**AC servo motor, 140 mm frame, with holding brake and multi-turn position feedback**

**Who needs it and why**
- Packaging companies that run their own lines and repair them in their own workshops.
- The motor indexes, reverses and holds loads, some on vertical axes, in up to three shifts.

**Performance**
- 9.2 N m continuous at 3000 rpm and 27 N m peak, from a 400 V three-phase servo drive.
- Continuous rating in air at 40 °C, bolted to a steel plate of 400 x 400 x 10 mm.
- Rotor inertia with brake: 12 kg cm² at most.
- With power off, holds 20 N m without rotary play. Brake supply is 24 V.
- Position stays known over many turns after a power cut.
- Shaft load at mid-length: 1300 N radial and 260 N axial. Bearings last 12,000 h at 3000 rpm under it.

**Must fit**
- Flange IEC 60072 FF165: pilot 130 j6 x 3.5 mm, four M10 bolts on a 165 mm circle, put in from the motor's side.
- Plain shaft end 24 k6 x 50 mm with an M8 centre thread.
- Existing cables with M23 x 1 plugs: 8-pole power (with earth, brake and overheat signal) and 12-pole feedback.
- The direction in which each cable leaves can be set over 300 degrees.

**Size and mass**
- Motors stand side by side at 160 mm pitch.
- 285 mm at most behind the mounting face, 120 mm at most above the shaft axis.
- 15 kg at most, for one fitter to lift.

**Environment and upkeep**
- IP65; lines are hosed down.
- Seal, bearings, brake and encoder can be changed in a workshop with hand tools, pullers and a press, leaving the winding alone.

**Volume and maker**
- 4,000 a year.
- The maker has machining, grinding, presswork, sheet metal, winding, moulding and assembly. Foundries, forges, extruders, heat treaters, platers and makers of electronics supply it.

## Design

**What the shaft has to carry**

At 3000 rpm, 9.2 N m is 9.2 x 314 = 2890 W. The side load acts 25 mm ahead of the mounting face. With bearing centres 29 and 205.5 mm behind it, the front bearing carries 1300 x 230.5 / 176.5 = 1700 N and the rear one 400 N.

The shaft is C45. Its weakest loaded section is the 23.4 mm relief at the face. Bending there is 32.5 N m, or 26 MPa, and 27 N m adds 11 MPa of shear. Even if the notch triples the stress, 3 x √(26² + 3 x 11²) = 97 MPa is well under C45's fatigue limit of about 250 MPa, so stiffness, heat and length decide the rest.

**Torque inside the frame**

I choose a 66 mm stator bore and a 55 mm stack. The continuous torque then needs 9.2 / (2π x 0.033² x 0.055) = 24 kPa of shear at the gap, and the peak 72 kPa.

A 76 mm bore would need only 41 mm of stack. But it takes 5 mm from a slot 18.5 mm deep, and at equal torque the active rotor's inertia rises by a third. The smaller bore wins.

Ten poles and twelve teeth allow one coil on each tooth. Four coils of 51 turns in series make a phase. At 1.44 N m per ampere, the rated point takes 9.2 / 1.44 = 6.4 A. The peak needs about 21 A, as the teeth saturate.

**Winding before closing the ring**

A one-piece stator sheet would make a simple, round core. But a needle would have to wind 1.06 mm wire through slot mouths of 4.6 mm, and its path would stay empty of copper. I split the core into twelve teeth, each wound in the open and then joined by tongue and groove.

Each tooth is 110 sheets of 0.5 mm electrical steel, stamped in a progressive die and interlocked. Creased aramid liners stand 3 mm out of both ends. Moulded PPS caps carry the end turns, and two pegged PPS rings hold the teeth together until the housing is on. A ring-shaped board with heavy copper makes the joints between coils. Filled epoxy then fixes the winding and carries its heat to the housing.

**Gripping steel with aluminium**

The closed ring of teeth is 125.11 mm across and the housing's seat 124.91, a 0.2 mm shrink. Aluminium grows faster than steel, so about 0.07 mm is left at 110 °C. With a 6.5 mm wall on a stiff ring, that gives 2 x 70,000 x 6.5 x 0.07 / 125² = 4 MPa. At a friction of 0.1 this holds over 400 N m, against a 27 N m peak. Even if tolerances take 0.05 mm of the shrink, over 110 N m is left, so no key is needed.

**A light rotor**

Twenty magnets sit on a laminated core in two rows, 3 degrees apart to reduce cogging. Ribs set their pitch. Gabled windows under the magnets remove iron near the rim but leave the flux a path to the next pole.

At 3000 rpm an 11 g magnet pulls outward with 0.011 x 0.030 x 314² = 33 N. That puts about 6 MPa into the 0.3 mm glass bandage, which leaves a 0.7 mm running gap. Two aluminium rings clamp the core and hold the balancing putty.

**Where to fix the shaft lengthwise**

The brake is a bought 23 N m permanent-magnet unit. Its armature hangs on a flat spring from a pressed, keyed hub. A spring-applied disc sliding on a splined hub would be more common, but the spline has play.

The brake's gap is only 0.3 mm. If the front bearing located the shaft, the 165 mm of aluminium from there to the brake's seat would outgrow the steel inside by 0.15 mm at 80 K of warming, and open the gap by as much. I locate at the rear, where only 4 mm of aluminium lies between bearing and brake seat. One shim, chosen by gauging, sets the gap.

The front 6307 floats under a wave spring of about 180 N, with 0.7 mm of room. The price is that the output end moves back about 0.18 mm relative to the flange as the motor warms. The rear bearing is a 6205. Both are shielded, not sealed, since they lie inside the sealed body and contact seals would add heat.

**Body and ends at 4,000 a year**

A housing cast in one piece needs draft: 1 degree over 171 mm is 3 mm a side. An extrusion in 6063-T6 has none, and its section gives a flat for the power connector, round sides and corner notches for the mounting bolts. It is sawn, then bored from both ends.

Front flange, rear shield and end cover have hubs and hollows that an extrusion can't give. They are gravity die-cast in A356 and turned where they fit. Spigots with a mean play of 0.02 mm centre flange and shield, and a dowel clocks each. Eight M5 screws hold the flange and four the shield.

**Cables and water**

Connectors on the side would add 37.5 mm to the width and break the 160 mm pitch, so both stand on top. They are bought M23 elbows with a friction swivel.

The power leads are 1.5 mm² and run part way round a moulded PBT guard, which keeps them off brake and shaft. Their last corner is the slack for the swivel. Each elbow stands midway between its stops when its leads are plugged in, so they twist by 165 degrees at most. The brake's plug lies in the encoder's room, where it can be pulled before the shield comes off.

O-rings of 2 mm cord are squeezed by 0.45 mm at the three spigots. Gaskets seal the connectors, and a 35 mm radial seal the shaft.

**Building it and opening it again**

The heated housing goes over the stator, which is then potted. The power connector is wired from the open rear end, and the guard follows. The rotor enters with the front flange. The 80 mm armature can't pass the 66 mm bore, so the brake hub goes on from behind, followed by shield with brake and rear bearing, encoder, cover and shaft seal.

Service runs backwards. The seal comes out from the front. Cover, encoder and shaft circlip give access to the shield, and a puller plate can use the cover's four M4 threads. That pull passes through the balls of the rear bearing, so each opening takes a new one. The hub has two M4 puller threads. Pressing it on takes an estimated 12 kN; if drawing it off takes as much, each screw sees 680 MPa, so class 10.9 or better is needed.

A burnt winding means a new housing with stator, because it is shrunk in and potted. I accept that for the heat path.

**Check against the brief**

- 9.2 N m at 3000 rpm and 40 °C: to be tested on the brief's steel plate. I estimate 122 °C in the winding, only 8 K below the thermistors' trip point, and up to 109 °C at bearings and encoder. This is the tightest margin. The encoder's order must still name a limit above 109 °C.
- 27 N m peak from 400 V: to be tested. I estimate 21 A, and the full peak only up to about 2800 rpm.
- Inertia: estimated at 10.5 kg cm² with brake, against 12; to be tested.
- Holding: not shown hot. The bought brake is rated 23 N m with power off, against 20, and released by 24 V, but heat weakens its magnet. The maker must state its torque at 109 °C; below 20 N m, a stronger brake is needed. The rating is below the motor's peak, so this is no working brake. Freedom from play is to be tested.
- Position after a power cut: met by the bought multi-turn encoder.
- Shaft load: met, at 97 MPa with the notch, where about 250 is the limit.
- Bearing life: met for fatigue. The rear bearing is the worse, with 440 N of thrust including the spring: (14 / 0.97)³ million turns is about 16,700 h, against 12,000. Grease life at 109 °C is to be tested.
- Flange, shaft end and M23 plugs: met in size, with a pilot of 130 x 3.5 mm, four holes on 165 mm and a shaft end of 24 x 50 mm with M8. The pilot's j6 and the shaft end's k6 aren't among the model's tolerances yet and must be added. A bolt's axis is 9.9 mm from the nearest wall, enough for an M10 socket head of 16 mm.
- Cable direction: met in reach, about 308 degrees with both plugs on. The connectors stand 58.6 mm apart, so a plug about 26 mm across meets the other elbow, 25.5 mm wide, at arcsin(25.75 / 58.6) = 26 degrees to either side of the line between them, and loses 52. A stop facing the rear would take 30 more and leave about 280. So each stop sits in the corner of its base that faces the other connector, within the 52 degrees that are lost anyway: 360 - 52 = 308, where 300 are asked. A 28 mm plug would still leave 305. The flute that lets a key past the elbow lies 45 degrees off the middle of its back, which keeps all four base screws within reach. A plug has its whole range while the other points away, and the signal elbow must be turned aside before the power elbow swings past it. Still to be tried, with both cables on, is the twist of the leads inside at either end.
- Pitch: met, about 141 mm wide at the shield, within 160.
- Length and height: met, 255.5 mm of 285 and 106.5 mm of 120.
- Mass: met, 13.0 kg of the 15 allowed.
- IP65: to be tested, above all at the shaft seal.
- Workshop repair: met in access for seal, bearings, brake and encoder; pulling the hub is to be tried.
- 4,000 a year: not shown yet. Dies, moulds and an extrusion suit this volume, but the hours for winding 48,000 coils and for assembly must be worked out.

design.py (build123d, millimetres) builds the pieces and their assembly, and ends with product, the parts list, where each made piece names the folder of its shop programs. Its other words: bodies: what moves as one, the first standing still; joins: how the copies of a body hold; joints: a tree, each at 0 in the pose drawn; after: joints that move first; holds_by: the pair that keeps a setting, or hand, or load; stops: copies that meet at the end of a range; cables: drawn only; order: each copy with the way it comes from, and how far; show: about six seconds of the product at work; stands: false if it is held, hung or bolted down; mounted: what a wall, door or bench holds; in_place: wound, tied or threaded where it sits; yearly: how many are made in a year; spec: the ratings, loads, sizes and flows of such a product; drives: what moves each axis; tools: tool points with their payload; tolerances: datums, sizes and fits that matter, by piece. Part 1 of 3:

FILE: design.py
"""Permanent-magnet AC servo motor, 140 mm frame, with holding brake and multi-turn encoder.

Pieces on the motor's axis are built along their own Z, which points to the rear, with Y up.
A name that ends in _AT is a station: its distance behind the mounting face.
"""

import functools
import math

from build123d import *


# Stations of the body
HOUSING_AT, SHIELD_AT, COVER_AT, LENGTH = 28, 199, 240, 255.5
AXIS_HEIGHT = 69.5

# Section of the body: flats above and below, barrel sides, a notch for each mounting bolt
TOP, FLAT, LOBE, NOTCH = 69, 35.5, 62.5, 48
BARREL_R, NOTCH_R, EDGE_R = 70, 7, 2
FOOT, FOOT_R = 68.5, 6  # the lower flanks of shield and cover swell out to this

# Casting
STOCK, DRAFT, CORE_DRAFT, CAST_R, SMALL_R = 1, 1, 2, 2.5, 1.5
LEAD_IN = 0.5
EDGE_BREAK = 0.3  # on cut edges that a hand meets
GATE_FLAT = 0.8  # on the rim of a moulded ring: the gate's vestige, 0.5 at most, stays under the rim

# Threads: pitch, tap drill, clearance hole
THREAD = {2.5: (0.45, 2.05, 2.9), 3: (0.5, 2.5, 3.4), 4: (0.7, 3.3, 4.5), 5: (0.8, 4.2, 5.5), 8: (1.25, 6.8, 9)}
DRILL_POINT = 118

# Front flange, IEC 60072 FF165
FLANGE, PLATE, PLATE_CORNER, PLATE_R, PLATE_BOW_R, PLATE_CHAMFER = 140, 12, 69, 10, 500, 0.8
NECK_R = 69.5
BOLT_CIRCLE, BOLT_HOLE = 165, 11
PILOT_D, PILOT_H, PILOT_BORE = 130, 3.5, 120
RECESS_AT, RECESS_DRAFT = 6, 5
HUB_D, HUB_AT, HUB_END_AT = 94, 1.5, 44
HUB_THROAT = 71  # the shoulder behind the bearing
RIBS, RIB, RIB_TOP_AT = 4, 11, 34  # they stiffen the hub, and feed the screw bosses as the casting freezes
SCREW_NEAR, SCREW_FAR = 41.5, 57
HEAD_BORE, HEAD_DEPTH = 9, 5.5
STUD_AT, STUD_SEAT_D, STUD_LENGTH, STUD_PROUD, STUD_TAP = 12, 10, 20, 13, (4, 8, 9.5)

# Spigots, each with an O-ring
FRONT_SPIGOT_D, REAR_SPIGOT_D, COVER_SPIGOT_D = 126, 124, 120
SPIGOT, SPIGOT_WALL, SPIGOT_SEAT = 7, 4.5, 8
SPIGOT_PLAY, COVER_PLAY = 0.02, 0.08  # flange and shield centre the rotor by a transition fit; the cover slides in
CORD, GLAND_W, GLAND_DEPTH, GLAND_FROM = 2, 2.7, 1.55, 2
DOWEL, DOWEL_L, DOWEL_IN, DOWEL_PRESS, DOWEL_HOLE, DOWEL_DEPTH = 3, 10, 6, 0.02, 3.1, 5.5
FRONT_DOWEL, REAR_DOWEL = (30, -62.5), (-30, -62.5)

# Housing
HOUSING_L = SHIELD_AT - HOUSING_AT
HOUSING_BORE, STATOR_LEAD = 122, 22
STATOR_SHRINK = 0.2  # on the closed ring of teeth: it goes on at 200 C with 0.3 of play; 0.07 is left at 110 C, which holds over 400 N m, and the wall bears 110 MPa at -25 C
EARTH_RIB_R, EARTH_RIB_W, EARTH_RIB_FROM, EARTH_AT = 49, 10, 140, 180  # extruded in the bore, and bored away before and behind these stations
EARTH_R, EARTH_ANGLE, EARTH_TAP = 55.5, 135, (4, 8.5, 10.5)
KEYWAY_W, KEYWAY_R = 2.6, 51  # in the rib; it clocks the lead guard
FRONT_TAP, REAR_TAP = (5, 14.5, 17), (5, 11.5, 14)  # size, depth of thread, depth of drill

# Rear shield
SHIELD_L = COVER_AT - SHIELD_AT
SWELL, SHIELD_PARTING = 17, 23
SHIELD_FLOOR, CAVITY_D = 1, 114
SHIELD_HUB_D, SHIELD_HUB_END, SHIELD_THROAT = 64, 19, 45
SHIELD_SCREW_XY, COVER_SCREW_XY, COVER_TAP = (39, 57), (56, 41), (4, 10.5, 12.5)
ARM_SCREW_R, ARM_TAP, BOSS = 38, (3, 9, 10.5), 10
SOCKET_HOLE, BRAKE_LEAD_HOLE, GAUGE_HOLE = 11, 8, 2.5  # in the floor: for the brake's socket, its leads, and a gauge pin that reads the armature's stroke
SEAT, SEAT_R = 28, 3.5

# End cover
COVER_L = LENGTH - COVER_AT
RIM, COVER_WALL, DOME_R, DOME_DRAFT = 5, 4, 60.5, 5
WING_R, WING_X, WING_Y = 66, 61, 31.5
PRY_W, PRY_DEPTH, PRY_R, PRY_ANGLES = 8, 1.5, 64, (45, 225)  # notches for a blade, outside the O-ring

# Bearings (bore, outside, width) and circlips (groove, thickness, groove width, back, lug)
FRONT_BEARING, FRONT_BEARING_AT = (35, 80, 21), 18.5  # 6307, floating
REAR_BEARING, REAR_BEARING_AT = (25, 52, 15), 198  # 6205, locating
BORE_PLAY = 0.02  # H7 seats of the outer rings
FRONT_CLIP, REAR_CLIP = (83.5, 2.5, 2.65, 7, 8.5), (55, 2, 2.15, 4.7, 6.7)  # DIN 472
HUB_CLIP, SHAFT_CLIP = (28.6, 1.5, 1.6, 3.5, 5), (23.9, 1.2, 1.3, 3, 4.4)  # DIN 471
WAVE_OD, WAVE_ID, WAVE_T, WAVES, WAVE_PRESS = 79, 71, 0.8, 4, 0.3  # 4 high when free, 2.5 as fitted: 180 N
SHIM, SHIM_PLAY = 0.5, 0.1  # DIN 988; chosen in steps of 0.1 to the measured pieces, they fill the circlips' play
HUB_SHIM, INNER_SHIM, OUTER_SHIM = (30, 42), (25, 35), (42, 52)
FLOAT = 0.7  # room for the front bearing to move back as the housing warms

# Shaft seal, DIN 3760 35 x 80 x 10, spring side outward
SEAL_AT, SEAL_W = 3.5, 10
SEAL_PADS, SEAL_PAD_W, SEAL_TURN, GARTER_R, GARTER_D, GARTER_Z = 12, 9.5, 27, 21.2, 2, 2.8
FRONT_CLIP_AT = SEAL_AT + SEAL_W
WAVE_AT = FRONT_CLIP_AT + FRONT_CLIP[1]
SHOULDER_AT = FRONT_BEARING_AT + FRONT_BEARING[2]
THROAT_AT = SHOULDER_AT + FLOAT

# Stator: twelve wound teeth
TEETH, STACK, STACK_AT, SHEET = 12, 55, 62, 0.5
SHEETS, TOOTH_PITCH, STACK_END_AT = round(STACK / SHEET), 360 / TEETH, STACK_AT + STACK
STATOR_D, STATOR_BORE, YOKE_X, TOOTH_W, SHOE_X = 125, 66, 54, 11.5, 35.5
SHOE_ANGLE, SHOE_TIP, SLOT_R = 11, 1.2, 0.5
TONGUE_R, TONGUE_W, TONGUE_H = 59, 4, 1.5
JOINT_PRESS = 0.03  # each yoke is this much wider than its twelfth of the circle, so the ring bears on its joints and closes at 125.11
STATOR_SEAT_D = round(STATOR_D + TEETH * JOINT_PRESS / math.pi - STATOR_SHRINK, 2)
BACK_GROOVE, STATOR_TURN = (3.1, 1.6), -90  # the winder holds a tooth by its groove, and the shrinking fixture clocks the stator by it
PEG_R, PEG_HOLE, PEG_D, PEG_L = 58.5, 2.5, 2.3, 6
CAP_SLOT, CAP_TAB_PLAY, CAP_TAB_L = (3.2, 1.7, 0.4), 0.06, 2.5  # long, wide, corner: at the tooth's root, where the flux parts to both sides
INTERLOCK_X, INTERLOCK_D, INTERLOCK_H, INTERLOCK_PRESS = (41, 50), 2.5, 0.25, 0.02
LINER_T, LINER_YOKE, LINER_FLAP, LINER_PROUD = 0.25, 8.4, 3.4, 3  # 3 mm or more from wire to iron, round every edge
SEPARATOR_T, SEPARATOR_FROM, SEPARATOR_TO, SEPARATOR_L = 0.5, 34.5, 55, STACK + 16  # between coils of different phases
SADDLE_H, SADDLE_R, SADDLE_POCKET, CAP_WALL = 5, 2, (15, 5.5, 3), 1.6
COIL_FROM, COIL_PEAK, COIL_TO, COIL_STEP = SHOE_X + LINER_T, 46, YOKE_X - LINER_T, 1.3  # 51 turns of 1.06 mm wire, wound tight on the liners
INNER_WALL, OUTER_WALL, PRONG_GAP = (16.6, 9.5), (25, 16), (6, 3, 4)  # wide, high; place, wide, deep
WIRE_D, LEAD_X, LEAD_Y, LEAD_PROUD = 1.06, 47, 8, 1.2
RING_ID, RING_OD, RING_H = 114.4, 121, 3
BOARD_ID, BOARD_OD, BOARD_T, BOARD_AT = 56, 114, 2, STACK_END_AT + OUTER_WALL[1]
COIL_HOLE, TERMINAL_HOLE, TERMINAL_D, TERMINAL_PITCH = 1.4, 1.5, 1.3, 5
BEAD, BEAD_R, BEAD_X, BEAD_TEETH = (3, 7, 2.4), 0.7, 40, (1, 2, 4)
BEAD_SLEEVE_T, BEAD_SLEEVE_L = 0.5, 10  # a second insulation over each bead; its leads have two as well
POTTING_AT, POTTING_END_AT, POTTING_COVER, POTTING_SUNK = 45.5, 138.5, 3, 0.1
LINER_L, COIL_BORE = STACK + 2 * LINER_PROUD, TOOTH_W + 2 * LINER_T

# Wiring inside
PHASE_LEAD_D, SENSOR_LEAD_D, BRAKE_LEAD_D, SLEEVE_D, SLEEVE_L = 2.4, 1.4, 1.3, 4.4, 6
PHASE_PLUG, SMALL_PLUG = (15, 6, 16), (6, 3.6, 13)  # wide, thick, long: all pass the hole under the power connector
PLUG_GRIP, SMALL_PITCH, SOCKET_WALL, SOCKET_COLLAR, BARB = 7, 3, 1, 3, 0.5
PHASE_SOCKET_L, PHASE_SOCKET_R, PHASE_SOCKET_ANGLE = 12, 53, 70  # angles on the stator
SENSOR_SOCKET_L, SENSOR_SOCKET_R, SENSOR_SOCKET_ANGLE = 10, 57.8, 120
BRAKE_SOCKET_L, BRAKE_SOCKET_R, BRAKE_SOCKET_ANGLE = 16, 51.5, 90
LATCH_T, LATCH_ROOM, LATCH_TIP, LATCH_ROOT = 0.6, 0.7, 3.3, 9  # the spring arms that carry the brake socket's barbs
PHASE_RUNS, SENSOR_RUNS, PHASE_BEND, SMALL_BEND, LUG_SLANT = (57.5, 54.3, 51), (58, 53), 8, 5, 10  # radii of the leads round the axis, and of their bends
GUARD_BORE, GUARD_WALL, GUARD_T, GUARD_PIP, GUARD_PLAY, GUARD_FIN_L = 92.6, 1.6, 1.8, 0.2, 0.5, 25
GUARD_SEAT = SPIGOT + GUARD_T + GUARD_PIP
GUARD_AT = SHIELD_AT - GUARD_SEAT

# Rotor: ten poles in two staggered rows
POLES, STAGGER, CORE_FLAT, CORE_BORE, CORE_PLAY = 10, 3, 28, 38, 0.04
TANG_W, TANG_R = 4.9, 17.4
WINDOW_FROM, WINDOW_EAVE, WINDOW_RIDGE, WINDOW_R, SPOKE = 20, 23, 27, 0.8, 1.2  # a window under each magnet keeps the inertia low; its gable leaves the flux its way to the next pole
CORE_RIB_R, MAGNET_PLAY, SHEET_R = 30.3, 0.1, 0.25  # ribs between the magnets set their pitch
MAGNET_W, MAGNET_H, MAGNET_EDGE, MAGNET_CROWN, MAGNET_L, BANDAGE_T = 16.5, 4, 1.3, 10, 27.4, 0.3
BALANCE_D, BALANCE_WEB, BALANCE_RIM, BALANCE_PRESS = 63, 6, 3, 0.08  # two rings clamp the core, stop the magnets and take the putty
PUTTY_W, PUTTY_ARC = 5, 40  # as much, and where, as balancing to G2.5 in two planes asks

# Shaft: end 24 k6 x 50 with a DIN 332 M8 centre hole
SHAFT_D, SHAFT_OUT, SHAFT_CHAMFER, K_FIT = 24, 50, 1, 0.01
RELIEF_W, RELIEF_DEPTH = 2.5, 0.3
TRACK_D, TRACK_END_AT = 34.95, 16  # the seal's track: hardened, and under size, so that the bearing passes without scoring it
CENTRE_MOUTH, CENTRE_BORE, CENTRE_DEPTH, CENTRE_TAP = 12.2, 8.4, 6, (8, 19, 25)
SHOULDER_D, SPACER_D, BRAKE_SEAT_D, CORE_END_AT, SHAFT_END_AT = 44, 34, 30, 124, 217
CORE_SHOULDER_AT = STACK_AT - BALANCE_WEB
GROOVE_W, GROOVE_R, GROOVE_AT = 5, 17.2, 59
KEY_W, KEY_H, KEY_L, KEY_DEPTH, KEY_AT = 8, 7, 20, 4, 164  # DIN 6885 A
TAPER_D, TAPER_L, TAPER, TAPER_MOUTH, TAPER_TAP = 9.25, 9.5, 1 / 3, 11, (4, 18, 20)

# Holding brake
BRAKE_D, BRAKE_BORE, BRAKE_L, BRAKE_RECESS, BRAKE_GAP, BRAKE_SCREW_R = 90, 48, 30, 2, 0.3, 39
BRAKE_SHIM = 0.5  # sets the gap: chosen from 0.3 to 0.8 after gauging from the rear bearing's shoulder to the armature and to the poles
BRAKE_AT = SHIELD_AT - SPIGOT + BRAKE_RECESS - BRAKE_SHIM - BRAKE_L
BRAKE_HUB_AT, BRAKE_HUB_L, BRAKE_HUB_D, BRAKE_FLANGE_D = 152, 24, 42, 64
PULLER_HOLES = [(23.5, 0), (-23.5, 0)]  # M4, inside the armature's bore
ARMATURE_D, ARMATURE_BORE, ARMATURE_T, BRAKE_SPRING_T = 80, 52, 5, 0.5
ARMATURE_AT = BRAKE_AT - BRAKE_GAP - ARMATURE_T
BRAKE_WINDOW, BRAKE_MAGNET_T, BRAKE_THREAD = (56, 74, 17), 3, 11

# Encoder
ENCODER_D, ENCODER_AT, ENCODER_L, ENCODER_CAP_L, ENCODER_SHAFT_D, ENCODER_SCREW_AT = 38, 221, 17, 9, 10, 241
ARM_T, ENCODER_BOARD_T = 0.4, 1.6
PLUG_FLOOR, PLUG_Y, PLUG_Z, PLUG_PITCH, PLUG_PRESS = 11, 24, 3.9, 1.25, 0.02

# M23 x 1 angled connectors: station and offset to the side
POWER_AT, SIGNAL_AT, CONNECTOR_OFF = 178.5, 216, 22.5
BASE, BASE_R, BASE_TOP, BASE_SCREWS, BASE_TAP, LEAD_HOLE = 25, 2, 5, 20, (2.5, 6, 7.2), 17
GASKET_T, GASKET_SQUEEZED = 1, 0.8
WALL_SLEEVE, SLEEVE_SLANT = (15.4, LEAD_HOLE + 0.2, 19), 22  # bore, outside, collar; it lines the drilled wall from end to end
POWER_SLEEVE_L, SIGNAL_SLEEVE_L = 14, 17.5
ELBOW_D, ELBOW_FROM, ELBOW_TOP, ELBOW_FACE, COLLAR_D, ELBOW_RECESS = 25.5, 8.5, 37.5, 18.5, 25.5, 0.5
FLUTE_D = 5.2  # down the elbow's back, 45 degrees to one side, so that the stop keeps it from no screw: turned over one, it clears head and key
BARREL_Z, BARREL_D, NOSE_D, NOSE_L, BARREL_BORE, MOUTH = 22, 23, 21.8, 4, 19.8, 33.5
NECK_D, NECK_BORE, SWIVEL, BUNDLE = 20.5, 16.4, 165, 0.8  # the leads close up to this share of the pins' circle
FACE_RING = (17, 1.5)  # bore and cord: it stands 0.2 tight in the barrel
INSERT_FACE, INSERT_BACK, POWER_TIP, SIGNAL_TIP, PIN_BACK, PIN_CIRCLE_R = 24, 14, 31.5, 29, 12, 6.5

# Labels, blank
FILM = 0.2
PLATE_LABEL, PLATE_LABEL_AT = (72, 33), 158
OCTAGON, OCTAGON_AT = 25, 45
TRIANGLE, TRIANGLE_R, TRIANGLE_AT, TRIANGLE_Y = 26, 2, 221.5, 16
OVAL, OVAL_AT, OVAL_Y = (17, 12.5), 223, -18
DOT_D, DOT_AT, DOT_X = 11.5, 18, 13.5

BOTTOM = (Align.CENTER, Align.CENTER, Align.MIN)


def polar(r, angle):
    return r * math.cos(math.radians(angle)), r * math.sin(math.radians(angle))


def tan(angle):
    return math.tan(math.radians(angle))


def four(x, y):
    return [(x, y), (-x, y), (-x, -y), (x, -y)]


FLANGE_SCREWS = four(SCREW_NEAR, SCREW_FAR) + four(SCREW_FAR, SCREW_NEAR)
BOLT_HOLES = four(*polar(BOLT_CIRCLE / 2, 45))
BRAKE_SCREWS = four(*polar(BRAKE_SCREW_R, 45))
BRAKE_LEADS, GAUGE = polar(BRAKE_SCREW_R, BRAKE_SOCKET_ANGLE), polar(BRAKE_SCREW_R, BRAKE_SOCKET_ANGLE + 180)
BRAKE_SOCKET = polar(BRAKE_SOCKET_R, BRAKE_SOCKET_ANGLE)
ARM_SCREWS = [(ARM_SCREW_R, 0), (-ARM_SCREW_R, 0)]
BASE_HOLES = four(BASE_SCREWS / 2, BASE_SCREWS / 2)
POWER_PINS = [polar(PIN_CIRCLE_R, a) for a in (25, 90, 155)] + [(0, 0)]  # U, V, W, earth
SMALL_PINS = [polar(PIN_CIRCLE_R, a) for a in (335, 292, 248, 205)]  # thermistor, brake +, brake -, thermistor
SIGNAL_PINS = [polar(PIN_CIRCLE_R, 10 + 40 * k) for k in range(9)] + [polar(2.4, 90 + 120 * k) for k in range(3)]


def outline(corners, plane=Plane.XY, grow=0):
    """A sketch through corners (x, y) or (x, y, radius), grown all round."""
    with BuildSketch(plane) as sketch:
        Polygon(*[c[:2] for c in corners])
        for x, y, radius in (c for c in corners if len(c) == 3):
            fillet(sketch.vertices().sort_by_distance((x, y, 0))[0], radius)
        if grow:
            offset(amount=grow)
    return sketch.sketch


def section(*corners):
    """A half section through (radius, z), to be revolved about Z."""
    return outline(corners, Plane.XZ)


def ring(bore, outside, z0, z1):
    return section((bore / 2, z0), (outside / 2, z0), (outside / 2, z1), (bore / 2, z1))


def tangent(radius, x, y):
    """The angle at which a line from (x, y) touches the barrel."""
    return math.degrees(math.atan2(y, x) - math.acos(radius / math.hypot(x, y)))


def body_corners(barrel=BARREL_R, foot=LOBE, foot_r=EDGE_R):
    up, down = tangent(barrel, LOBE, NOTCH), tangent(barrel, foot, NOTCH)
    apex = polar(barrel / math.cos(math.radians((up + down) / 2)), (up - down) / 2)
    side = [(FLAT, -TOP, EDGE_R), (NOTCH, -LOBE, EDGE_R), (NOTCH, -NOTCH, NOTCH_R), (foot, -NOTCH, foot_r), (*apex, barrel),
            (LOBE, NOTCH, EDGE_R), (NOTCH, NOTCH, NOTCH_R), (NOTCH, LOBE, EDGE_R), (FLAT, TOP, EDGE_R)]
    return side + [(-x, y, r) for x, y, r in reversed(side)]


def drill_cone(d):
    return d / 2 / tan(DRILL_POINT / 2)


def blind_hole(d, depth, wide=None, wide_depth=None):
    """The room of a drilled hole down from z = 0; its upper part may be tapped or reamed wider."""
    upper = [(wide / 2, 1), (wide / 2, -wide_depth), (d / 2, -wide_depth)] if wide else [(d / 2, 1)]
    with BuildPart() as hole:
        revolve(section((0, 1), *upper, (d / 2, -depth), (0, -depth - drill_cone(d))), Axis.Z)
    return hole.part


def tapped_hole(size, thread, depth):
    return blind_hole(THREAD[size][1], depth, size, thread)


def front_face(z):
    """The face at z that looks forward, with X as on the piece turned over."""
    return Plane((0, 0, z), x_dir=(1, 0, 0), z_dir=(0, 0, -1))


def from_front(z, points):
    return [front_face(z).location * Pos(x, -y) for x, y in points]


def from_rear(z, points):
    return [Pos(x, y, z) for x, y in points]


def circles(part, d, z):
    """The round edges of this diameter at z."""
    return part.edges().filter_by(GeomType.CIRCLE).filter_by(lambda edge: abs(2 * edge.radius - d) < 0.01 and abs(edge.arc_center.Z - z) < 0.01)


def top_face(x, z):
    return Plane((x, TOP, z), x_dir=(1, 0, 0), z_dir=(0, 1, 0))


def spigot(d, root, way, play=SPIGOT_PLAY):
    """A spigot's outside from its root at z to its tip, with the O-ring's groove and a lead-in."""
    r, floor = (d - play) / 2, d / 2 - GLAND_DEPTH
    steps = [(r, 0), (r, GLAND_FROM), (floor, GLAND_FROM), (floor, GLAND_FROM + GLAND_W), (r, GLAND_FROM + GLAND_W), (r, SPIGOT - LEAD_IN), (r - LEAD_IN, SPIGOT)]
    return [(x, root + way * z) for x, z in steps]


def cast_spigot(d, root, tip):
    """A spigot as cast, solid, with its stock, its draft and a fillet at its root."""
    way, r = math.copysign(1, tip - root), d / 2 + STOCK
    face, toe = root + way * STOCK, r + 2
    return section((0, root), (toe, root), (toe, face), (r + 0.2, face, SMALL_R), (r, tip), (0, tip))


def spigot_seat(d, face, way, depth=SPIGOT_SEAT):
    """The bore for a spigot from the face at z inward, with a 30 degree lead-in for the O-ring."""
    return [(d / 2 + 0.7, face), (d / 2, face + way * 1.2), (d / 2, face + way * depth)]


def clip_groove(r, clip, z):
    return [(r, z), (clip[0] / 2, z), (clip[0] / 2, z + clip[2]), (r, z + clip[2])]


def groove_behind(clip, z):
    """Where the groove starts for a circlip at z that is pressed against its rear wall."""
    return z + clip[1] - clip[2]


# ---------------------------------------------------------------- castings and housing

@functools.cache
def flange_casting():
    """Parted at the back of the plate. The hub's end is cast shut, as the seat of the riser."""
    half = [(PLATE_CORNER, -AXIS_HEIGHT, PLATE_R), (FLANGE / 2, 0, PLATE_BOW_R), (PLATE_CORNER, AXIS_HEIGHT, PLATE_R)]
    neck, tip = HOUSING_AT - PLATE, HOUSING_AT + SPIGOT + STOCK
    lip, hub_end, wall = -PILOT_H - STOCK, HUB_END_AT + STOCK, FRONT_SPIGOT_D / 2 - SPIGOT_WALL
    bore, step = FRONT_BEARING[1] / 2 - STOCK, THROAT_AT - STOCK
    core, recess = tan(CORE_DRAFT), tan(RECESS_DRAFT)
    with BuildPart() as hollow:  # between hub and wall, crossed by ribs
        revolve(section((HUB_D / 2, PLATE, CAST_R), (wall - (tip - PLATE) * core, PLATE, CAST_R), (wall + (hub_end - tip) * core, hub_end),
                        (HUB_D / 2 - (hub_end - PLATE) * core, hub_end)), Axis.Z)
        with BuildSketch(Plane.XY.offset(PLATE - 1)):
            with PolarLocations((HUB_D / 2 + wall) / 2, RIBS, 45):
                Rectangle(20, RIB)
        extrude(amount=RIB_TOP_AT - PLATE + 1, taper=CORE_DRAFT, mode=Mode.SUBTRACT)
        fillet(hollow.edges(Select.NEW), SMALL_R)
    with BuildPart() as casting:
        extrude(outline(half + [(-x, -y, r) for x, y, r in half], front_face(PLATE)), PLATE + STOCK, taper=DRAFT)
        chamfer(casting.faces().sort_by(Axis.Z)[0].edges(), PLATE_CHAMFER + STOCK)
        extrude(outline(body_corners(NECK_R), Plane.XY.offset(PLATE), neck * tan(DRAFT)), neck + STOCK, taper=DRAFT)
        revolve(cast_spigot(PILOT_D, 0, lip), Axis.Z)
        revolve(cast_spigot(FRONT_SPIGOT_D, HOUSING_AT, tip), Axis.Z)
        revolve(ring(0, HUB_D + 2, tip, hub_end), Axis.Z)
        with Locations(top_face(0, STUD_AT)):  # stock on the earth stud's seat
            Cone(STUD_SEAT_D / 2, STUD_SEAT_D / 2 - STOCK, STOCK, align=BOTTOM)
        add(hollow.part, mode=Mode.SUBTRACT)
        revolve(section((0, lip), (PILOT_BORE / 2 + STOCK * recess, lip), (PILOT_BORE / 2 - (RECESS_AT + PILOT_H) * recess, RECESS_AT, CAST_R),
                        (HUB_D / 2 + (RECESS_AT - HUB_AT) * recess, RECESS_AT, CAST_R), (HUB_D / 2 - STOCK * recess, HUB_AT - STOCK), (bore, HUB_AT - STOCK),
                        (bore - step * core, step, SMALL_R), (0, step)), Axis.Z, mode=Mode.SUBTRACT)
    return casting.part


FLANGE_BORE_R = (FRONT_BEARING[1] + BORE_PLAY) / 2


def make_front_flange():
    far, pilot = FLANGE, PILOT_D / 2
    with BuildPart() as flange:
        add(flange_casting())
        # mounting face and pilot
        revolve(section((far, 0), (pilot, 0), (pilot, LEAD_IN - PILOT_H), (pilot - LEAD_IN, -PILOT_H), (0, -PILOT_H), (0, -PLATE), (far, -PLATE)), Axis.Z, mode=Mode.SUBTRACT)
        # hub face, and one bore for seal, circlip and bearing, down to its shoulder
        revolve(section((0, -PILOT_H), (HUB_D / 2 + 1, -PILOT_H), (HUB_D / 2 + 1, HUB_AT + EDGE_BREAK + 1), (HUB_D / 2 - EDGE_BREAK, HUB_AT),
                        (FLANGE_BORE_R + LEAD_IN, HUB_AT), (FLANGE_BORE_R, HUB_AT + 1.5),
                        *clip_groove(FLANGE_BORE_R, FRONT_CLIP, FRONT_CLIP_AT), (FLANGE_BORE_R, THROAT_AT), (HUB_THROAT / 2, THROAT_AT), (HUB_THROAT / 2, HUB_END_AT),
                        (HUB_D / 2 + 1, HUB_END_AT), (HUB_D / 2 + 1, far), (0, far)), Axis.Z, mode=Mode.SUBTRACT)
        # joint face and spigot
        revolve(section((far, HOUSING_AT), *spigot(FRONT_SPIGOT_D, HOUSING_AT, 1), (HUB_D / 2 + 2, HOUSING_AT + SPIGOT), (HUB_D / 2 + 2, far), (far, far)), Axis.Z, mode=Mode.SUBTRACT)
        with Locations(*from_front(0, BOLT_HOLES)):
            Hole(BOLT_HOLE / 2)
        with Locations(*from_front(0, FLANGE_SCREWS)):
            CounterBoreHole(THREAD[5][2] / 2, HEAD_BORE / 2, HEAD_DEPTH)
        with Locations(*from_rear(HOUSING_AT, [FRONT_DOWEL])):
            add(blind_hole(DOWEL_HOLE, DOWEL_DEPTH), mode=Mode.SUBTRACT)
        with Locations(top_face(0, STUD_AT)):
            Cylinder(STUD_SEAT_D / 2, 2, align=BOTTOM, mode=Mode.SUBTRACT)
            add(tapped_hole(*STUD_TAP), mode=Mode.SUBTRACT)
        mouths = (BOLT_HOLE, 0), (BOLT_HOLE, PLATE), (HEAD_BORE, 0), (PILOT_BORE, -PILOT_H)
        chamfer([edge for d, z in mouths for edge in circles(flange, d, z)], EDGE_BREAK)
    return flange.part


# The housing's bore from its front: spigot seat, lead-in, shrink seat of the stator, shoulder
STATOR_SEAT = [*spigot_seat(FRONT_SPIGOT_D, 0, 1)[:2], (FRONT_SPIGOT_D / 2, STATOR_LEAD), (STATOR_SEAT_D / 2, STATOR_LEAD + 2),
               (STATOR_SEAT_D / 2, STACK_END_AT - HOUSING_AT), (HOUSING_BORE / 2, STACK_END_AT - HOUSING_AT)]
STATOR_RELIEF = (STATOR_D + 0.6, STACK_END_AT - HOUSING_AT - 1.5, STACK_END_AT - HOUSING_AT)  # diameter, from, to
REAR_SEAT = spigot_seat(REAR_SPIGOT_D, HOUSING_L, -1, GUARD_SEAT)
RIB_FROM, RIB_TO = EARTH_RIB_FROM - HOUSING_AT, EARTH_AT - HOUSING_AT


def housing_bore():
    """As extruded, with the rib for the earth screw."""
    outward = (Align.MIN, Align.CENTER)
    with BuildSketch() as bore:
        Circle(HOUSING_BORE / 2)
        with PolarLocations(EARTH_RIB_R, 1, EARTH_ANGLE):
            Rectangle(HOUSING_BORE / 2, EARTH_RIB_W, align=outward, mode=Mode.SUBTRACT)
        fillet([v for v in bore.vertices() if math.dist((v.X, v.Y), polar(EARTH_R, EARTH_ANGLE)) < EARTH_RIB_W], SMALL_R)
        with PolarLocations(0, 1, EARTH_ANGLE):
            Rectangle(KEYWAY_R, KEYWAY_W, align=outward)
        fillet(bore.vertices(Select.LAST), LEAD_IN)
    return bore.sketch


def make_housing():
    bore = HOUSING_BORE / 2
    with BuildPart() as housing:
        extrude(outline(body_corners()), HOUSING_L)
        chamfer(housing.edges().filter_by(Plane.XY), EDGE_BREAK)
        revolve(section((0, 0), *STATOR_SEAT, (bore, RIB_FROM), (0, RIB_FROM)), Axis.Z, mode=Mode.SUBTRACT)
        extrude(Plane.XY.offset(RIB_FROM) * housing_bore(), RIB_TO - RIB_FROM, mode=Mode.SUBTRACT)
        revolve(section((0, HOUSING_L), *REAR_SEAT, (bore, HOUSING_L - GUARD_SEAT), (bore, RIB_TO), (0, RIB_TO)), Axis.Z, mode=Mode.SUBTRACT)
        revolve(ring(HOUSING_BORE, *STATOR_RELIEF), Axis.Z, mode=Mode.SUBTRACT)
        with Locations(*from_front(0, FLANGE_SCREWS)):
            add(tapped_hole(*FRONT_TAP), mode=Mode.SUBTRACT)
        with Locations(*from_rear(HOUSING_L, four(*SHIELD_SCREW_XY))):
            add(tapped_hole(*REAR_TAP), mode=Mode.SUBTRACT)
        with Locations(*from_front(0, [FRONT_DOWEL]), *from_rear(HOUSING_L, [REAR_DOWEL])):
            add(blind_hole(DOWEL - 0.2, DOWEL_IN + 1.5, DOWEL - DOWEL_PRESS, DOWEL_IN), mode=Mode.SUBTRACT)
        with Locations(*from_rear(RIB_TO, [polar(EARTH_R, EARTH_ANGLE)])):
            add(tapped_hole(*EARTH_TAP), mode=Mode.SUBTRACT)
        with Locations(top_face(CONNECTOR_OFF, POWER_AT - HOUSING_AT)):
            Hole(LEAD_HOLE / 2, TOP - NOTCH)
            with Locations(*BASE_HOLES):
                add(tapped_hole(*BASE_TAP), mode=Mode.SUBTRACT)
    return housing.part


@functools.cache
def shield_casting():
    """Parted round its widest line, behind the swell of the flanks."""
    wide, slope, core = body_corners(foot=FOOT, foot_r=FOOT_R), tan(DRAFT), tan(CORE_DRAFT)
    end, tip, hub_end, bore = SHIELD_L + STOCK, -SPIGOT - STOCK, SHIELD_HUB_END + STOCK, REAR_BEARING[1] / 2 - STOCK
    seat, throat = REAR_BEARING_AT - SHIELD_AT + STOCK, SHIELD_THROAT / 2 - STOCK
    half = (SEAT - SEAT_R) / 2
    pad = SIGNAL_AT - SHIELD_AT - half, SHIELD_PARTING, SIGNAL_AT - SHIELD_AT + half
    with BuildPart() as casting:
        loft([outline(body_corners(), Plane.XY.offset(-STOCK), -STOCK * slope), outline(wide, Plane.XY.offset(SWELL), SWELL * slope)], ruled=True)
        extrude(outline(wide, Plane.XY.offset(SHIELD_PARTING), SHIELD_PARTING * slope), SWELL - SHIELD_PARTING, taper=DRAFT)
        extrude(outline(wide, Plane.XY.offset(SHIELD_PARTING), SHIELD_PARTING * slope), end - SHIELD_PARTING, taper=DRAFT)
        revolve(cast_spigot(REAR_SPIGOT_D, 0, tip), Axis.Z)
        # the encoder's room round the bearing hub
        revolve(section((0, tip), (throat, tip), (throat - 0.3, seat), (bore - (hub_end - seat) * core, seat, SMALL_R), (bore, hub_end), (SHIELD_HUB_D / 2 - (hub_end - SHIELD_FLOOR) * core, hub_end),
                        (SHIELD_HUB_D / 2, SHIELD_FLOOR, CAST_R), (CAVITY_D / 2, SHIELD_FLOOR, CAST_R), (CAVITY_D / 2 + (end - SHIELD_FLOOR) * core, end), (0, end)), Axis.Z, mode=Mode.SUBTRACT)
        # stock on the connector's seat
        extrude(outline([(TOP, pad[0]), *[(TOP + STOCK + (SHIELD_PARTING - abs(z - SHIELD_PARTING)) * slope, z) for z in pad], (TOP, pad[2])], Plane.YZ.offset(-CONNECTOR_OFF)), half, both=True)
        with BuildSketch():  # bosses for the encoder's arm
            with PolarLocations(ARM_SCREW_R - 2.5, 2):
                SlotCenterToCenter(5, BOSS)
        extrude(amount=hub_end, taper=CORE_DRAFT)
        fillet(casting.edges(Select.NEW).filter_by(lambda edge: edge.center().Z < hub_end - 1), SMALL_R)
    return casting.part


SHIELD_BORE_R = (REAR_BEARING[1] + BORE_PLAY) / 2
REAR_CLIP_AT = REAR_BEARING_AT + REAR_BEARING[2] + SHIM
REAR_GROOVE_AT = groove_behind(REAR_CLIP, REAR_CLIP_AT)
BRAKE_PILOT_R = (BRAKE_D + 0.05) / 2
FLOOR_HOLES, FLOOR_DRILLED = [(BRAKE_SOCKET, SOCKET_HOLE), (BRAKE_LEADS, BRAKE_LEAD_HOLE), (GAUGE, GAUGE_HOLE + 0.5)], SPIGOT + SHIELD_FLOOR + CAST_R


def make_rear_shield():
    far, seat, recess = FLANGE, REAR_BEARING_AT - SHIELD_AT, BRAKE_RECESS - SPIGOT
    with BuildPart() as shield:
        add(shield_casting())
        # joint face, spigot and the brake's pilot
        revolve(section((far, 0), *spigot(REAR_SPIGOT_D, 0, -1), (BRAKE_PILOT_R + LEAD_IN, -SPIGOT), (BRAKE_PILOT_R, LEAD_IN - SPIGOT), (BRAKE_PILOT_R, recess), (0, recess), (0, -far), (far, -far)), Axis.Z, mode=Mode.SUBTRACT)
        # bearing seat, hub end, and the cover's seat
        revolve(section((0, -SPIGOT), (SHIELD_THROAT / 2, -SPIGOT), (SHIELD_THROAT / 2, seat), (SHIELD_BORE_R, seat), *clip_groove(SHIELD_BORE_R, REAR_CLIP, REAR_GROOVE_AT - SHIELD_AT),
                        (SHIELD_BORE_R, SHIELD_HUB_END - LEAD_IN), (SHIELD_BORE_R + LEAD_IN, SHIELD_HUB_END), (ARM_SCREW_R + BOSS, SHIELD_HUB_END), (ARM_SCREW_R + BOSS, SHIELD_L - SPIGOT_SEAT),
                        *reversed(spigot_seat(COVER_SPIGOT_D, SHIELD_L, -1)), (far, SHIELD_L), (far, far), (0, far)), Axis.Z, mode=Mode.SUBTRACT)
        with Locations(*from_rear(SHIELD_L, four(*SHIELD_SCREW_XY))):
            CounterBoreHole(THREAD[5][2] / 2, HEAD_BORE / 2, HEAD_DEPTH)
        with Locations(*from_rear(SHIELD_L, four(*COVER_SCREW_XY))):
            add(tapped_hole(*COVER_TAP), mode=Mode.SUBTRACT)
        with Locations(*from_rear(SHIELD_FLOOR, BRAKE_SCREWS)):
            CounterBoreHole(THREAD[5][2] / 2, HEAD_BORE / 2, LEAD_IN, SPIGOT + SHIELD_FLOOR)
        with Locations(*from_rear(SHIELD_HUB_END, ARM_SCREWS)):
            add(tapped_hole(*ARM_TAP), mode=Mode.SUBTRACT)
        for place, size in FLOOR_HOLES:
            with Locations(*from_front(-SPIGOT, [place])):
                Hole(size / 2, FLOOR_DRILLED)
        with Locations(*from_front(0, [REAR_DOWEL])):
            add(blind_hole(DOWEL_HOLE, DOWEL_DEPTH), mode=Mode.SUBTRACT)
        with BuildSketch(top_face(-CONNECTOR_OFF, SIGNAL_AT - SHIELD_AT)):
            RectangleRounded(SEAT, SEAT, SEAT_R)
        extrude(amount=2, mode=Mode.SUBTRACT)
        with Locations(top_face(-CONNECTOR_OFF, SIGNAL_AT - SHIELD_AT)):
            Hole(LEAD_HOLE / 2, TOP - NOTCH + 2)
            with Locations(*BASE_HOLES):
                add(tapped_hole(*BASE_TAP), mode=Mode.SUBTRACT)
    return shield.part


def dome_sketch(z):
    """The cover's raised back at z: a disc with a wing to each side."""
    apex = WING_R / math.cos(math.radians(tangent(WING_R, WING_X, WING_Y)))
    half = [(WING_X, -WING_Y, EDGE_R + 1), (apex, 0, WING_R), (WING_X, WING_Y, EDGE_R + 1)]
    with BuildSketch(Plane.XY.offset(z)) as dome:
        add(outline(half + [(-x, -y, r) for x, y, r in half]))
        Circle(DOME_R)
        fillet([v for v in dome.vertices() if abs(math.hypot(v.X, v.Y) - DOME_R) < 0.01 and abs(abs(v.Y) - WING_Y) < 0.01], CAST_R)
        offset(amount=(RIM - z) * tan(DOME_DRAFT))
    return dome.sketch


@functools.cache
def cover_casting():
    """Parted at its joint face."""
    tip, inside, floor = -SPIGOT - STOCK, COVER_SPIGOT_D / 2 - SPIGOT_WALL, COVER_L - COVER_WALL
    with BuildPart() as casting:
        extrude(outline(body_corners(foot=FOOT, foot_r=FOOT_R), Plane.XY.offset(-STOCK), 0.1), RIM + STOCK, taper=CORE_DRAFT)
        loft([dome_sketch(RIM - 1), dome_sketch(COVER_L)], ruled=True)
        rim, back = casting.faces().filter_by(Axis.Z).sort_by(Axis.Z)[-2:]
        fillet([*rim.inner_wires()[0].edges(), *back.edges()], SMALL_R)
        revolve(cast_spigot(COVER_SPIGOT_D, 0, tip), Axis.Z)
        revolve(section((0, tip), (inside, tip), (inside - (floor - tip) * tan(CORE_DRAFT), floor, CAST_R), (0, floor)), Axis.Z, mode=Mode.SUBTRACT)
    return casting.part


def make_end_cover():
    far = FLANGE
    with BuildPart() as cover:
        add(cover_casting())
        revolve(section((far, 0), *spigot(COVER_SPIGOT_D, 0, -1, COVER_PLAY), (0, -SPIGOT), (0, -far), (far, -far)), Axis.Z, mode=Mode.SUBTRACT)
        with Locations(*from_rear(RIM, four(*COVER_SCREW_XY))):
            Hole(THREAD[4][2] / 2)
        with BuildSketch():
            for angle in PRY_ANGLES:
                SlotCenterPoint(polar(PRY_R + 2 * PRY_W, angle), polar(PRY_R + PRY_W / 2, angle), PRY_W)
        extrude(amount=PRY_DEPTH, mode=Mode.SUBTRACT)
    return cover.part


# ---------------------------------------------------------------- rotor

HUB_CLIP_AT = BRAKE_HUB_AT + BRAKE_HUB_L + SHIM
# Ground seats: diameter, free end, shoulder
FRONT_SEATS = [(SHAFT_D + K_FIT, -SHAFT_OUT, 0), (FRONT_BEARING[0] + K_FIT, 0, SHOULDER_AT)]
REAR_SEATS = [(REAR_BEARING[0] + K_FIT, SHAFT_END_AT, REAR_BEARING_AT), (BRAKE_SEAT_D + 2 * K_FIT, REAR_BEARING_AT, BRAKE_HUB_AT), (CORE_BORE - CORE_PLAY, CORE_END_AT, CORE_SHOULDER_AT)]
CLIP_GROOVES = [(clip, groove_behind(clip, z)) for clip, z in ((HUB_CLIP, HUB_CLIP_AT), (SHAFT_CLIP, REAR_CLIP_AT))]


def seat_points(d, end, shoulder):
    """A seat from the lead-in at its free end to the relief at its shoulder."""
    way, lead = math.copysign(1, shoulder - end), SHAFT_CHAMFER if end < 0 else LEAD_IN
    relief = [(d / 2, shoulder - way * RELIEF_W), (d / 2 - RELIEF_DEPTH, shoulder - way * RELIEF_W), (d / 2 - RELIEF_DEPTH, shoulder)]
    return [(d / 2 - lead, end), (d / 2, end + way * lead), *relief]


def make_shaft():
    bearing, brake, core = (seat_points(*seat) for seat in REAR_SEATS)
    rear = [*bearing, *brake, (SPACER_D / 2 - LEAD_IN, BRAKE_HUB_AT), (SPACER_D / 2, BRAKE_HUB_AT - LEAD_IN), (SPACER_D / 2, CORE_END_AT), *core]
    cone = (CENTRE_MOUTH - CENTRE_BORE) / 2 / tan(30)
    with BuildPart() as shaft:
        revolve(section((0, -SHAFT_OUT), *seat_points(*FRONT_SEATS[0]), *seat_points(*FRONT_SEATS[1]), (SHOULDER_D / 2, SHOULDER_AT), (SHOULDER_D / 2, CORE_SHOULDER_AT), *reversed(rear), (0, SHAFT_END_AT)), Axis.Z)
        revolve(ring(TRACK_D, SHOULDER_D, 0, TRACK_END_AT), Axis.Z, mode=Mode.SUBTRACT)
        for clip, z in CLIP_GROOVES:
            revolve(ring(clip[0], SHOULDER_D, z, z + clip[2]), Axis.Z, mode=Mode.SUBTRACT)
        # centre hole of the output end
        revolve(section((0, -SHAFT_OUT), (CENTRE_MOUTH / 2, -SHAFT_OUT), (CENTRE_BORE / 2, cone - SHAFT_OUT), (CENTRE_BORE / 2, CENTRE_DEPTH - SHAFT_OUT),
                        (0, CENTRE_DEPTH + drill_cone(CENTRE_BORE) - SHAFT_OUT)), Axis.Z, mode=Mode.SUBTRACT)
        with Locations(front_face(-SHAFT_OUT)):
            add(tapped_hole(*CENTRE_TAP), mode=Mode.SUBTRACT)
        # 1:3 taper for the encoder, with a 60 degree mouth for the centre
        revolve(section((0, SHAFT_END_AT), (TAPER_D / 2, SHAFT_END_AT), ((TAPER_D - TAPER_L * TAPER) / 2, SHAFT_END_AT - TAPER_L), (0, SHAFT_END_AT - TAPER_L)), Axis.Z, mode=Mode.SUBTRACT)
        revolve(section((0, SHAFT_END_AT), (TAPER_MOUTH / 2, SHAFT_END_AT), (0, SHAFT_END_AT - TAPER_MOUTH / 2 / tan(30))), Axis.Z, mode=Mode.SUBTRACT)
        with Locations((0, 0, SHAFT_END_AT)):
            add(tapped_hole(*TAPER_TAP), mode=Mode.SUBTRACT)
        # groove for the core's tangs, and the brake's keyway
        with BuildSketch(Plane.XZ.offset(-GROOVE_R)):
            SlotCenterPoint((0, (GROOVE_AT + CORE_END_AT + GROOVE_W) / 2), (0, GROOVE_AT + GROOVE_W / 2), GROOVE_W)
        extrude(amount=-SHOULDER_D, mode=Mode.SUBTRACT)
        with BuildSketch(Plane.XZ.offset(KEY_DEPTH - BRAKE_SEAT_D / 2)):
            with Locations((0, KEY_AT)):
                SlotOverall(KEY_L, KEY_W, rotation=90)
        extrude(amount=-SHOULDER_D, mode=Mode.SUBTRACT)
    return shaft.part


def core_window():
    """Along X, between two spokes."""
    half = 180 / POLES
    side = [(x, x * tan(half) - SPOKE / 2 / math.cos(math.radians(half))) for x in (WINDOW_EAVE, WINDOW_FROM)]
    return outline([(x, y, WINDOW_R) for x, y in [(WINDOW_RIDGE, 0), *side, *[(x, -y) for x, y in reversed(side)]]])


def make_rotor_lamination():
    """The magnets' pockets stand half the stagger off the tang: the rear row is the same piece turned over."""
    window = core_window()
    with BuildPart() as lamination:
        with BuildSketch() as sketch:
            Circle(CORE_RIB_R)
            with PolarLocations(CORE_FLAT, POLES, 90 + STAGGER / 2):
                Rectangle(MAGNET_H, MAGNET_W + MAGNET_PLAY, align=(Align.MIN, Align.CENTER), mode=Mode.SUBTRACT)
            fillet(sketch.vertices(), SHEET_R)
            Circle(CORE_BORE / 2, mode=Mode.SUBTRACT)
            with Locations((0, TANG_R)):
                RectangleRounded(TANG_W, 4, 0.3, align=(Align.CENTER, Align.MIN))
            with PolarLocations(0, POLES, 90 + STAGGER / 2):
                add(window, mode=Mode.SUBTRACT)
        extrude(amount=SHEET)
    return lamination.part


def make_magnet():
    """Loaf-shaped: it thins toward its edges, against cogging."""
    with BuildPart() as magnet:
        with BuildSketch() as loaf:
            with BuildLine():
                Polyline((MAGNET_EDGE, MAGNET_W / 2), (0, MAGNET_W / 2), (0, -MAGNET_W / 2), (MAGNET_EDGE, -MAGNET_W / 2))
                crown = CenterArc((-CORE_FLAT, 0), CORE_FLAT + MAGNET_H, -MAGNET_CROWN / 2, MAGNET_CROWN)
                TangentArc(crown @ 1, (MAGNET_EDGE, MAGNET_W / 2), tangent=crown % 1)
                TangentArc(crown @ 0, (MAGNET_EDGE, -MAGNET_W / 2), tangent=-(crown % 0))
            make_face()
            chamfer(loaf.vertices().group_by(Axis.X)[0], SHEET_R)
        extrude(amount=MAGNET_L)
    return magnet.part


BALANCE_BORE_R, BALANCE_DISH_R = (CORE_BORE - CORE_PLAY - BALANCE_PRESS) / 2, BALANCE_D / 2 - BALANCE_RIM


def make_balance_ring():
    """z = 0 on the core. The rim holds the putty against the spin."""
    bore, r, high = BALANCE_BORE_R, BALANCE_D / 2, BALANCE_WEB + BALANCE_RIM
    with BuildPart() as part:
        revolve(section((bore + LEAD_IN, 0), (r, 0), (r, high - LEAD_IN), (r - LEAD_IN, high), (BALANCE_DISH_R, high), (BALANCE_DISH_R, BALANCE_WEB, LEAD_IN),
                        (bore + LEAD_IN, BALANCE_WEB), (bore, BALANCE_WEB - LEAD_IN), (bore, LEAD_IN)), Axis.Z)
    return part.part


def make_putty():
    with BuildPart() as putty:
        revolve(section((BALANCE_DISH_R - PUTTY_W, 0), (BALANCE_DISH_R, 0, LEAD_IN), (BALANCE_DISH_R, BALANCE_RIM), (BALANCE_DISH_R - PUTTY_W, BALANCE_RIM, 2)), Axis.Z, PUTTY_ARC)
    return putty.part


def make_ring(bore, outside, length):
    with BuildPart() as part:
        revolve(ring(bore, outside, 0, length), Axis.Z)
    return part.part


def make_key():
    with BuildPart() as key:
        with BuildSketch(Plane.XZ):
            SlotOverall(KEY_L, KEY_W, rotation=90)
        extrude(amount=-KEY_H)
    return key.part


# ---------------------------------------------------------------- stator

SHOE_POINT = polar(STATOR_BORE / 2 + SHOE_TIP, SHOE_ANGLE)

def tooth_sketch():
    """One tooth along X, with a tongue on one flank of its yoke and a groove in the other."""
    half, back, bore = (TOOTH_PITCH + math.degrees(JOINT_PRESS / TONGUE_R)) / 2, STATOR_D / 2, STATOR_BORE / 2
    joint = [(YOKE_X / math.cos(math.radians(half)), 0), (TONGUE_R - TONGUE_W / 2, 0), (TONGUE_R, TONGUE_H), (TONGUE_R + TONGUE_W / 2, 0), (back, 0)]
    with BuildSketch() as sketch:
        with BuildLine():
            for side in (1, -1):
                slot = [polar(bore, SHOE_ANGLE), SHOE_POINT, (SHOE_X, TOOTH_W / 2), (YOKE_X, TOOTH_W / 2)]
                Polyline(*[(x, side * y) for x, y in slot], *[Vector(p).rotate(Axis.Z, side * half) for p in joint])
            ThreePointArc(polar(back, -half), (back, 0), polar(back, half))
            ThreePointArc(polar(bore, -SHOE_ANGLE), (bore, 0), polar(bore, SHOE_ANGLE))
        make_face()
        fillet([v for v in sketch.vertices() if abs(abs(v.Y) - TOOTH_W / 2) < 0.01], SLOT_R)
        with Locations((back, 0)):
            Rectangle(2 * BACK_GROOVE[1], BACK_GROOVE[0], mode=Mode.SUBTRACT)
        with Locations((PEG_R, 0)):
            Circle(PEG_HOLE / 2, mode=Mode.SUBTRACT)
        with Locations((YOKE_X, 0)):
            RectangleRounded(*CAP_SLOT, mode=Mode.SUBTRACT)
    return sketch.sketch


def make_tooth_lamination():
    with BuildPart() as lamination:
        extrude(tooth_sketch(), SHEET, dir=(0, 0, 1))
        with Locations(*[(x, 0) for x in INTERLOCK_X]):  # half-sheared interlocks, round
            Cylinder(INTERLOCK_D / 2, INTERLOCK_H, align=BOTTOM, mode=Mode.SUBTRACT)
            with Locations((0, 0, SHEET)):
                Cylinder((INTERLOCK_D + INTERLOCK_PRESS) / 2, INTERLOCK_H, align=BOTTOM)
    return lamination.part


def make_end_lamination():
    """Ends a stack: its interlocks are pierced."""
    with BuildPart() as lamination:
        extrude(tooth_sketch(), SHEET, dir=(0, 0, 1))
        with Locations(*[(x, 0) for x in INTERLOCK_X]):
            Hole(INTERLOCK_D / 2)
    return lamination.part


def make_slot_liner():
    """A creased channel that stands out of both ends of the stack; its flap closes the slot toward the rotor."""
    y, inner = TOOTH_W / 2, SLOT_R - LINER_T
    with BuildPart() as liner:
        extrude(outline([(SHOE_X, y + LINER_FLAP), (SHOE_X, y, SLOT_R), (YOKE_X, y, SLOT_R), (YOKE_X, y + LINER_YOKE), (COIL_TO, y + LINER_YOKE),
                         (COIL_TO, y + LINER_T, inner), (COIL_FROM, y + LINER_T, inner), (COIL_FROM, y + LINER_FLAP)]), LINER_L / 2, both=True)
    return liner.part


def make_end_cap():
    """Sits on a tooth's end at z = 0, with a tab in its slot: a saddle as wide as the tooth, between two walls. The liners' ends nest on both sides of it."""
    flank, (long, across, sunk) = TOOTH_W / 2, SADDLE_POCKET
    with BuildPart() as cap:
        for x, (wide, high) in ((SHOE_X - CAP_WALL / 2, INNER_WALL), (YOKE_X + CAP_WALL / 2, OUTER_WALL)):
            with BuildSketch():
                with Locations((x, 0)):
                    Rectangle(CAP_WALL, wide)
            extrude(amount=high, taper=DRAFT)
        place, wide, deep = PRONG_GAP
        for y in (place, -place):
            notch = [(y - wide / 2, OUTER_WALL[1]), (y - wide / 4, OUTER_WALL[1] - deep), (y + wide / 4, OUTER_WALL[1] - deep), (y + wide / 2, OUTER_WALL[1])]
            extrude(outline(notch, Plane.YZ.offset(YOKE_X)), 2 * CAP_WALL, both=True, mode=Mode.SUBTRACT)
        saddle = [(-flank, 0), (flank, 0), (flank - 0.05, SADDLE_H, SADDLE_R), (0.05 - flank, SADDLE_H, SADDLE_R)]
        extrude(outline(saddle, Plane.YZ.offset(SHOE_X - 0.5)), YOKE_X - SHOE_X + 1, dir=(1, 0, 0))
        with BuildSketch(Plane.XY.offset(SADDLE_H)):
            with Locations(((SHOE_X + YOKE_X) / 2, 0)):
                RectangleRounded(long, across, 1)
        extrude(amount=-sunk, taper=CORE_DRAFT, mode=Mode.SUBTRACT)
        with BuildSketch():
            with Locations((YOKE_X, 0)):
                RectangleRounded(CAP_SLOT[0] - CAP_TAB_PLAY, CAP_SLOT[1] - CAP_TAB_PLAY, CAP_SLOT[2])
        extrude(amount=-CAP_TAB_L)
        chamfer(cap.edges().group_by(Axis.Z)[0], 0.3)
    return cap.part


def coil_build(x):
    """The thickness of the winding at x along the tooth: it fills its half of the slot up to the separator."""
    return x * tan(TOOTH_PITCH / 2) - SEPARATOR_T / 2 / math.cos(math.radians(TOOTH_PITCH / 2)) - COIL_BORE / 2


def coil_body(rows):
    """Lofted through rows of (x, thickness over the liners and saddles)."""
    with BuildPart() as body:
        for x, build in rows:
            with BuildSketch(Plane.YZ.offset(x)):
                RectangleRounded(COIL_BORE + 2 * build, STACK + 2 * (SADDLE_H + build), SADDLE_R + build)
        loft(ruled=True)
    return body.part


COIL_ROWS = [(COIL_FROM, coil_build(COIL_FROM)), (COIL_PEAK, coil_build(COIL_PEAK)), (COIL_TO, coil_build(COIL_PEAK) - COIL_STEP)]
COIL_ENDS, COIL_END_L = [(LEAD_X, side * LEAD_Y, STACK / 2) for side in (1, -1)], OUTER_WALL[1] + BOARD_T + LEAD_PROUD


def make_coil():
    """The winding of one tooth as one body, with its start and its finish; z = 0 in the middle of the stack."""
    with BuildPart() as coil:
        add(coil_body(COIL_ROWS))
        with Locations(*COIL_ENDS):
            Cylinder(WIRE_D / 2, COIL_END_L, align=BOTTOM)
        add(coil_body([(COIL_FROM, LINER_T), (COIL_FROM + LINER_T, 0), (COIL_TO - LINER_T, 0), (COIL_TO, LINER_T)]), mode=Mode.SUBTRACT)
    return coil.part


def make_phase_separator():
    with BuildPart() as separator:
        with BuildSketch():
            RectangleRounded(SEPARATOR_TO - SEPARATOR_FROM, SEPARATOR_L, 1)
        extrude(amount=SEPARATOR_T)
    return separator.part


def make_retaining_ring():
    """The flat for the gate lies between two pegs."""
    with BuildPart() as part:
        lean = RING_H * tan(DRAFT)
        revolve(section((RING_ID / 2, 0), (RING_OD / 2, 0), (RING_OD / 2 - lean, RING_H, 0.6), (RING_ID / 2 + lean, RING_H, 0.6)), Axis.Z)
        with BuildSketch():
            with PolarLocations(PEG_R, TEETH, TOOTH_PITCH / 2):
                Circle(PEG_D / 2)
        extrude(amount=-PEG_L)
        chamfer(part.edges().group_by(Axis.Z)[0], 0.4)
        split(bisect_by=Plane.YZ.offset(RING_OD / 2 - GATE_FLAT), keep=Keep.BOTTOM)
    return part.part


def coil_end(tooth, side):
    return tuple(Vector(LEAD_X, side * LEAD_Y).rotate(Axis.Z, tooth * TOOTH_PITCH))[:2]


TERMINAL_ROW = [(0, k * TERMINAL_PITCH) for k in (-1, 0, 1)]  # U, V, W
TERMINALS = [tuple(Vector(PHASE_SOCKET_R, y).rotate(Axis.Z, PHASE_SOCKET_ANGLE))[:2] for _, y in TERMINAL_ROW]


def make_wiring_board():
    with BuildPart() as board:
        with BuildSketch():
            Circle(BOARD_OD / 2)
            Circle(BOARD_ID / 2, mode=Mode.SUBTRACT)
            with Locations(*[coil_end(tooth, side) for tooth in range(TEETH) for side in (1, -1)]):
                Circle(COIL_HOLE / 2, mode=Mode.SUBTRACT)
            with Locations(*TERMINALS):
                Circle(TERMINAL_HOLE / 2, mode=Mode.SUBTRACT)
        extrude(amount=BOARD_T)
    return board.part


def bead_sketch(grow=0):
    with BuildSketch(Plane.XZ) as sketch:
        RectangleRounded(BEAD[0] + 2 * grow, BEAD[2] + 2 * grow, BEAD_R + grow)
    return sketch.sketch


def make_thermistor():
    with BuildPart() as bead:
        extrude(bead_sketch(), BEAD[1] / 2, both=True)
    return bead.part


def make_thermistor_sleeve():
    with BuildPart() as sleeve:
        extrude(bead_sketch(BEAD_SLEEVE_T), BEAD_SLEEVE_L / 2, both=True)
        extrude(bead_sketch(), BEAD_SLEEVE_L / 2, both=True, mode=Mode.SUBTRACT)
    return sleeve.part


# ---------------------------------------------------------------- lead guard, and the bought plugs and sockets inside

def keyed(plug, z, grow=0):
    """A plug's section at z, with its contacts in a row along Y: two corners are cut, so that it goes in one way only."""
    x, y, cut = plug[1] / 2 + grow, plug[0] / 2 + grow, plug[1] / 3
    return outline([(-x, -y), (x - cut, -y), (x, cut - y), (x, y - cut), (x - cut, y), (-x, y)], Plane.XY.offset(z))


def socket_sketch(plug, z=0, grow=0):
    with BuildSketch(Plane.XY.offset(z)) as sketch:
        RectangleRounded(plug[1] + 2 * (SOCKET_WALL + grow), plug[0] + 2 * (SOCKET_WALL + grow), LEAD_IN + grow)
    return sketch.sketch


def make_socket(plug, length):
    """z = 0 at its back."""
    with BuildPart() as socket:
        extrude(socket_sketch(plug), length)
        extrude(keyed(plug, length - plug[2] + PLUG_GRIP), length, mode=Mode.SUBTRACT)
        chamfer(socket.faces().sort_by(Axis.Z)[-1].inner_wires()[0].edges(), 0.3)
    return socket.part


def make_phase_socket():
    with BuildPart() as socket:
        add(make_socket(PHASE_PLUG, PHASE_SOCKET_L))
        with Locations(*TERMINAL_ROW):
            Hole(TERMINAL_D / 2)
    return socket.part


def make_terminal():
    """A contact of the phase socket; z = 0 on the board."""
    with BuildPart() as terminal:
        revolve(ring(0, TERMINAL_D, -BOARD_T - LEAD_PROUD, PHASE_SOCKET_L - 2), Axis.Z)
    return terminal.part


def make_brake_socket():
    """Snaps into the lead guard's flange, between a collar and two barbs on spring arms."""
    side, hook = SMALL_PLUG[0] / 2 + SOCKET_WALL, SOCKET_COLLAR + GUARD_T + 0.1
    back, core = side - LATCH_T, side - LATCH_T - LATCH_ROOM
    slot = [(side, SOCKET_COLLAR), (side, LATCH_TIP), (back, LATCH_TIP), (back, LATCH_ROOT, 0.3), (core, LATCH_ROOT, 0.3), (core, SOCKET_COLLAR)]
    with BuildPart() as socket:
        add(make_socket(SMALL_PLUG, BRAKE_SOCKET_L))
        with BuildSketch():
            RectangleRounded(SMALL_PLUG[1] + 2 * SOCKET_WALL, 2 * (side + SOCKET_WALL), LEAD_IN)
        extrude(amount=SOCKET_COLLAR)
        for way in (1, -1):
            extrude(outline([(way * side, hook), (way * (side + BARB), hook), (way * side, hook + 4 * BARB)], Plane.YZ), 1, both=True)
            extrude(outline([(way * y, *rest) for y, *rest in slot], Plane.YZ), side, both=True, mode=Mode.SUBTRACT)
    return socket.part


def make_plug(plug, contacts=()):
    """z = 0 at its back, where the leads enter."""
    with BuildPart() as part:
        extrude(keyed(plug, 0, PLUG_PRESS), -plug[2])
        for place in contacts:
            with Locations(*from_front(-plug[2], [place])):
                Hole(TERMINAL_D / 2, plug[2] - PLUG_GRIP)
    return part.part
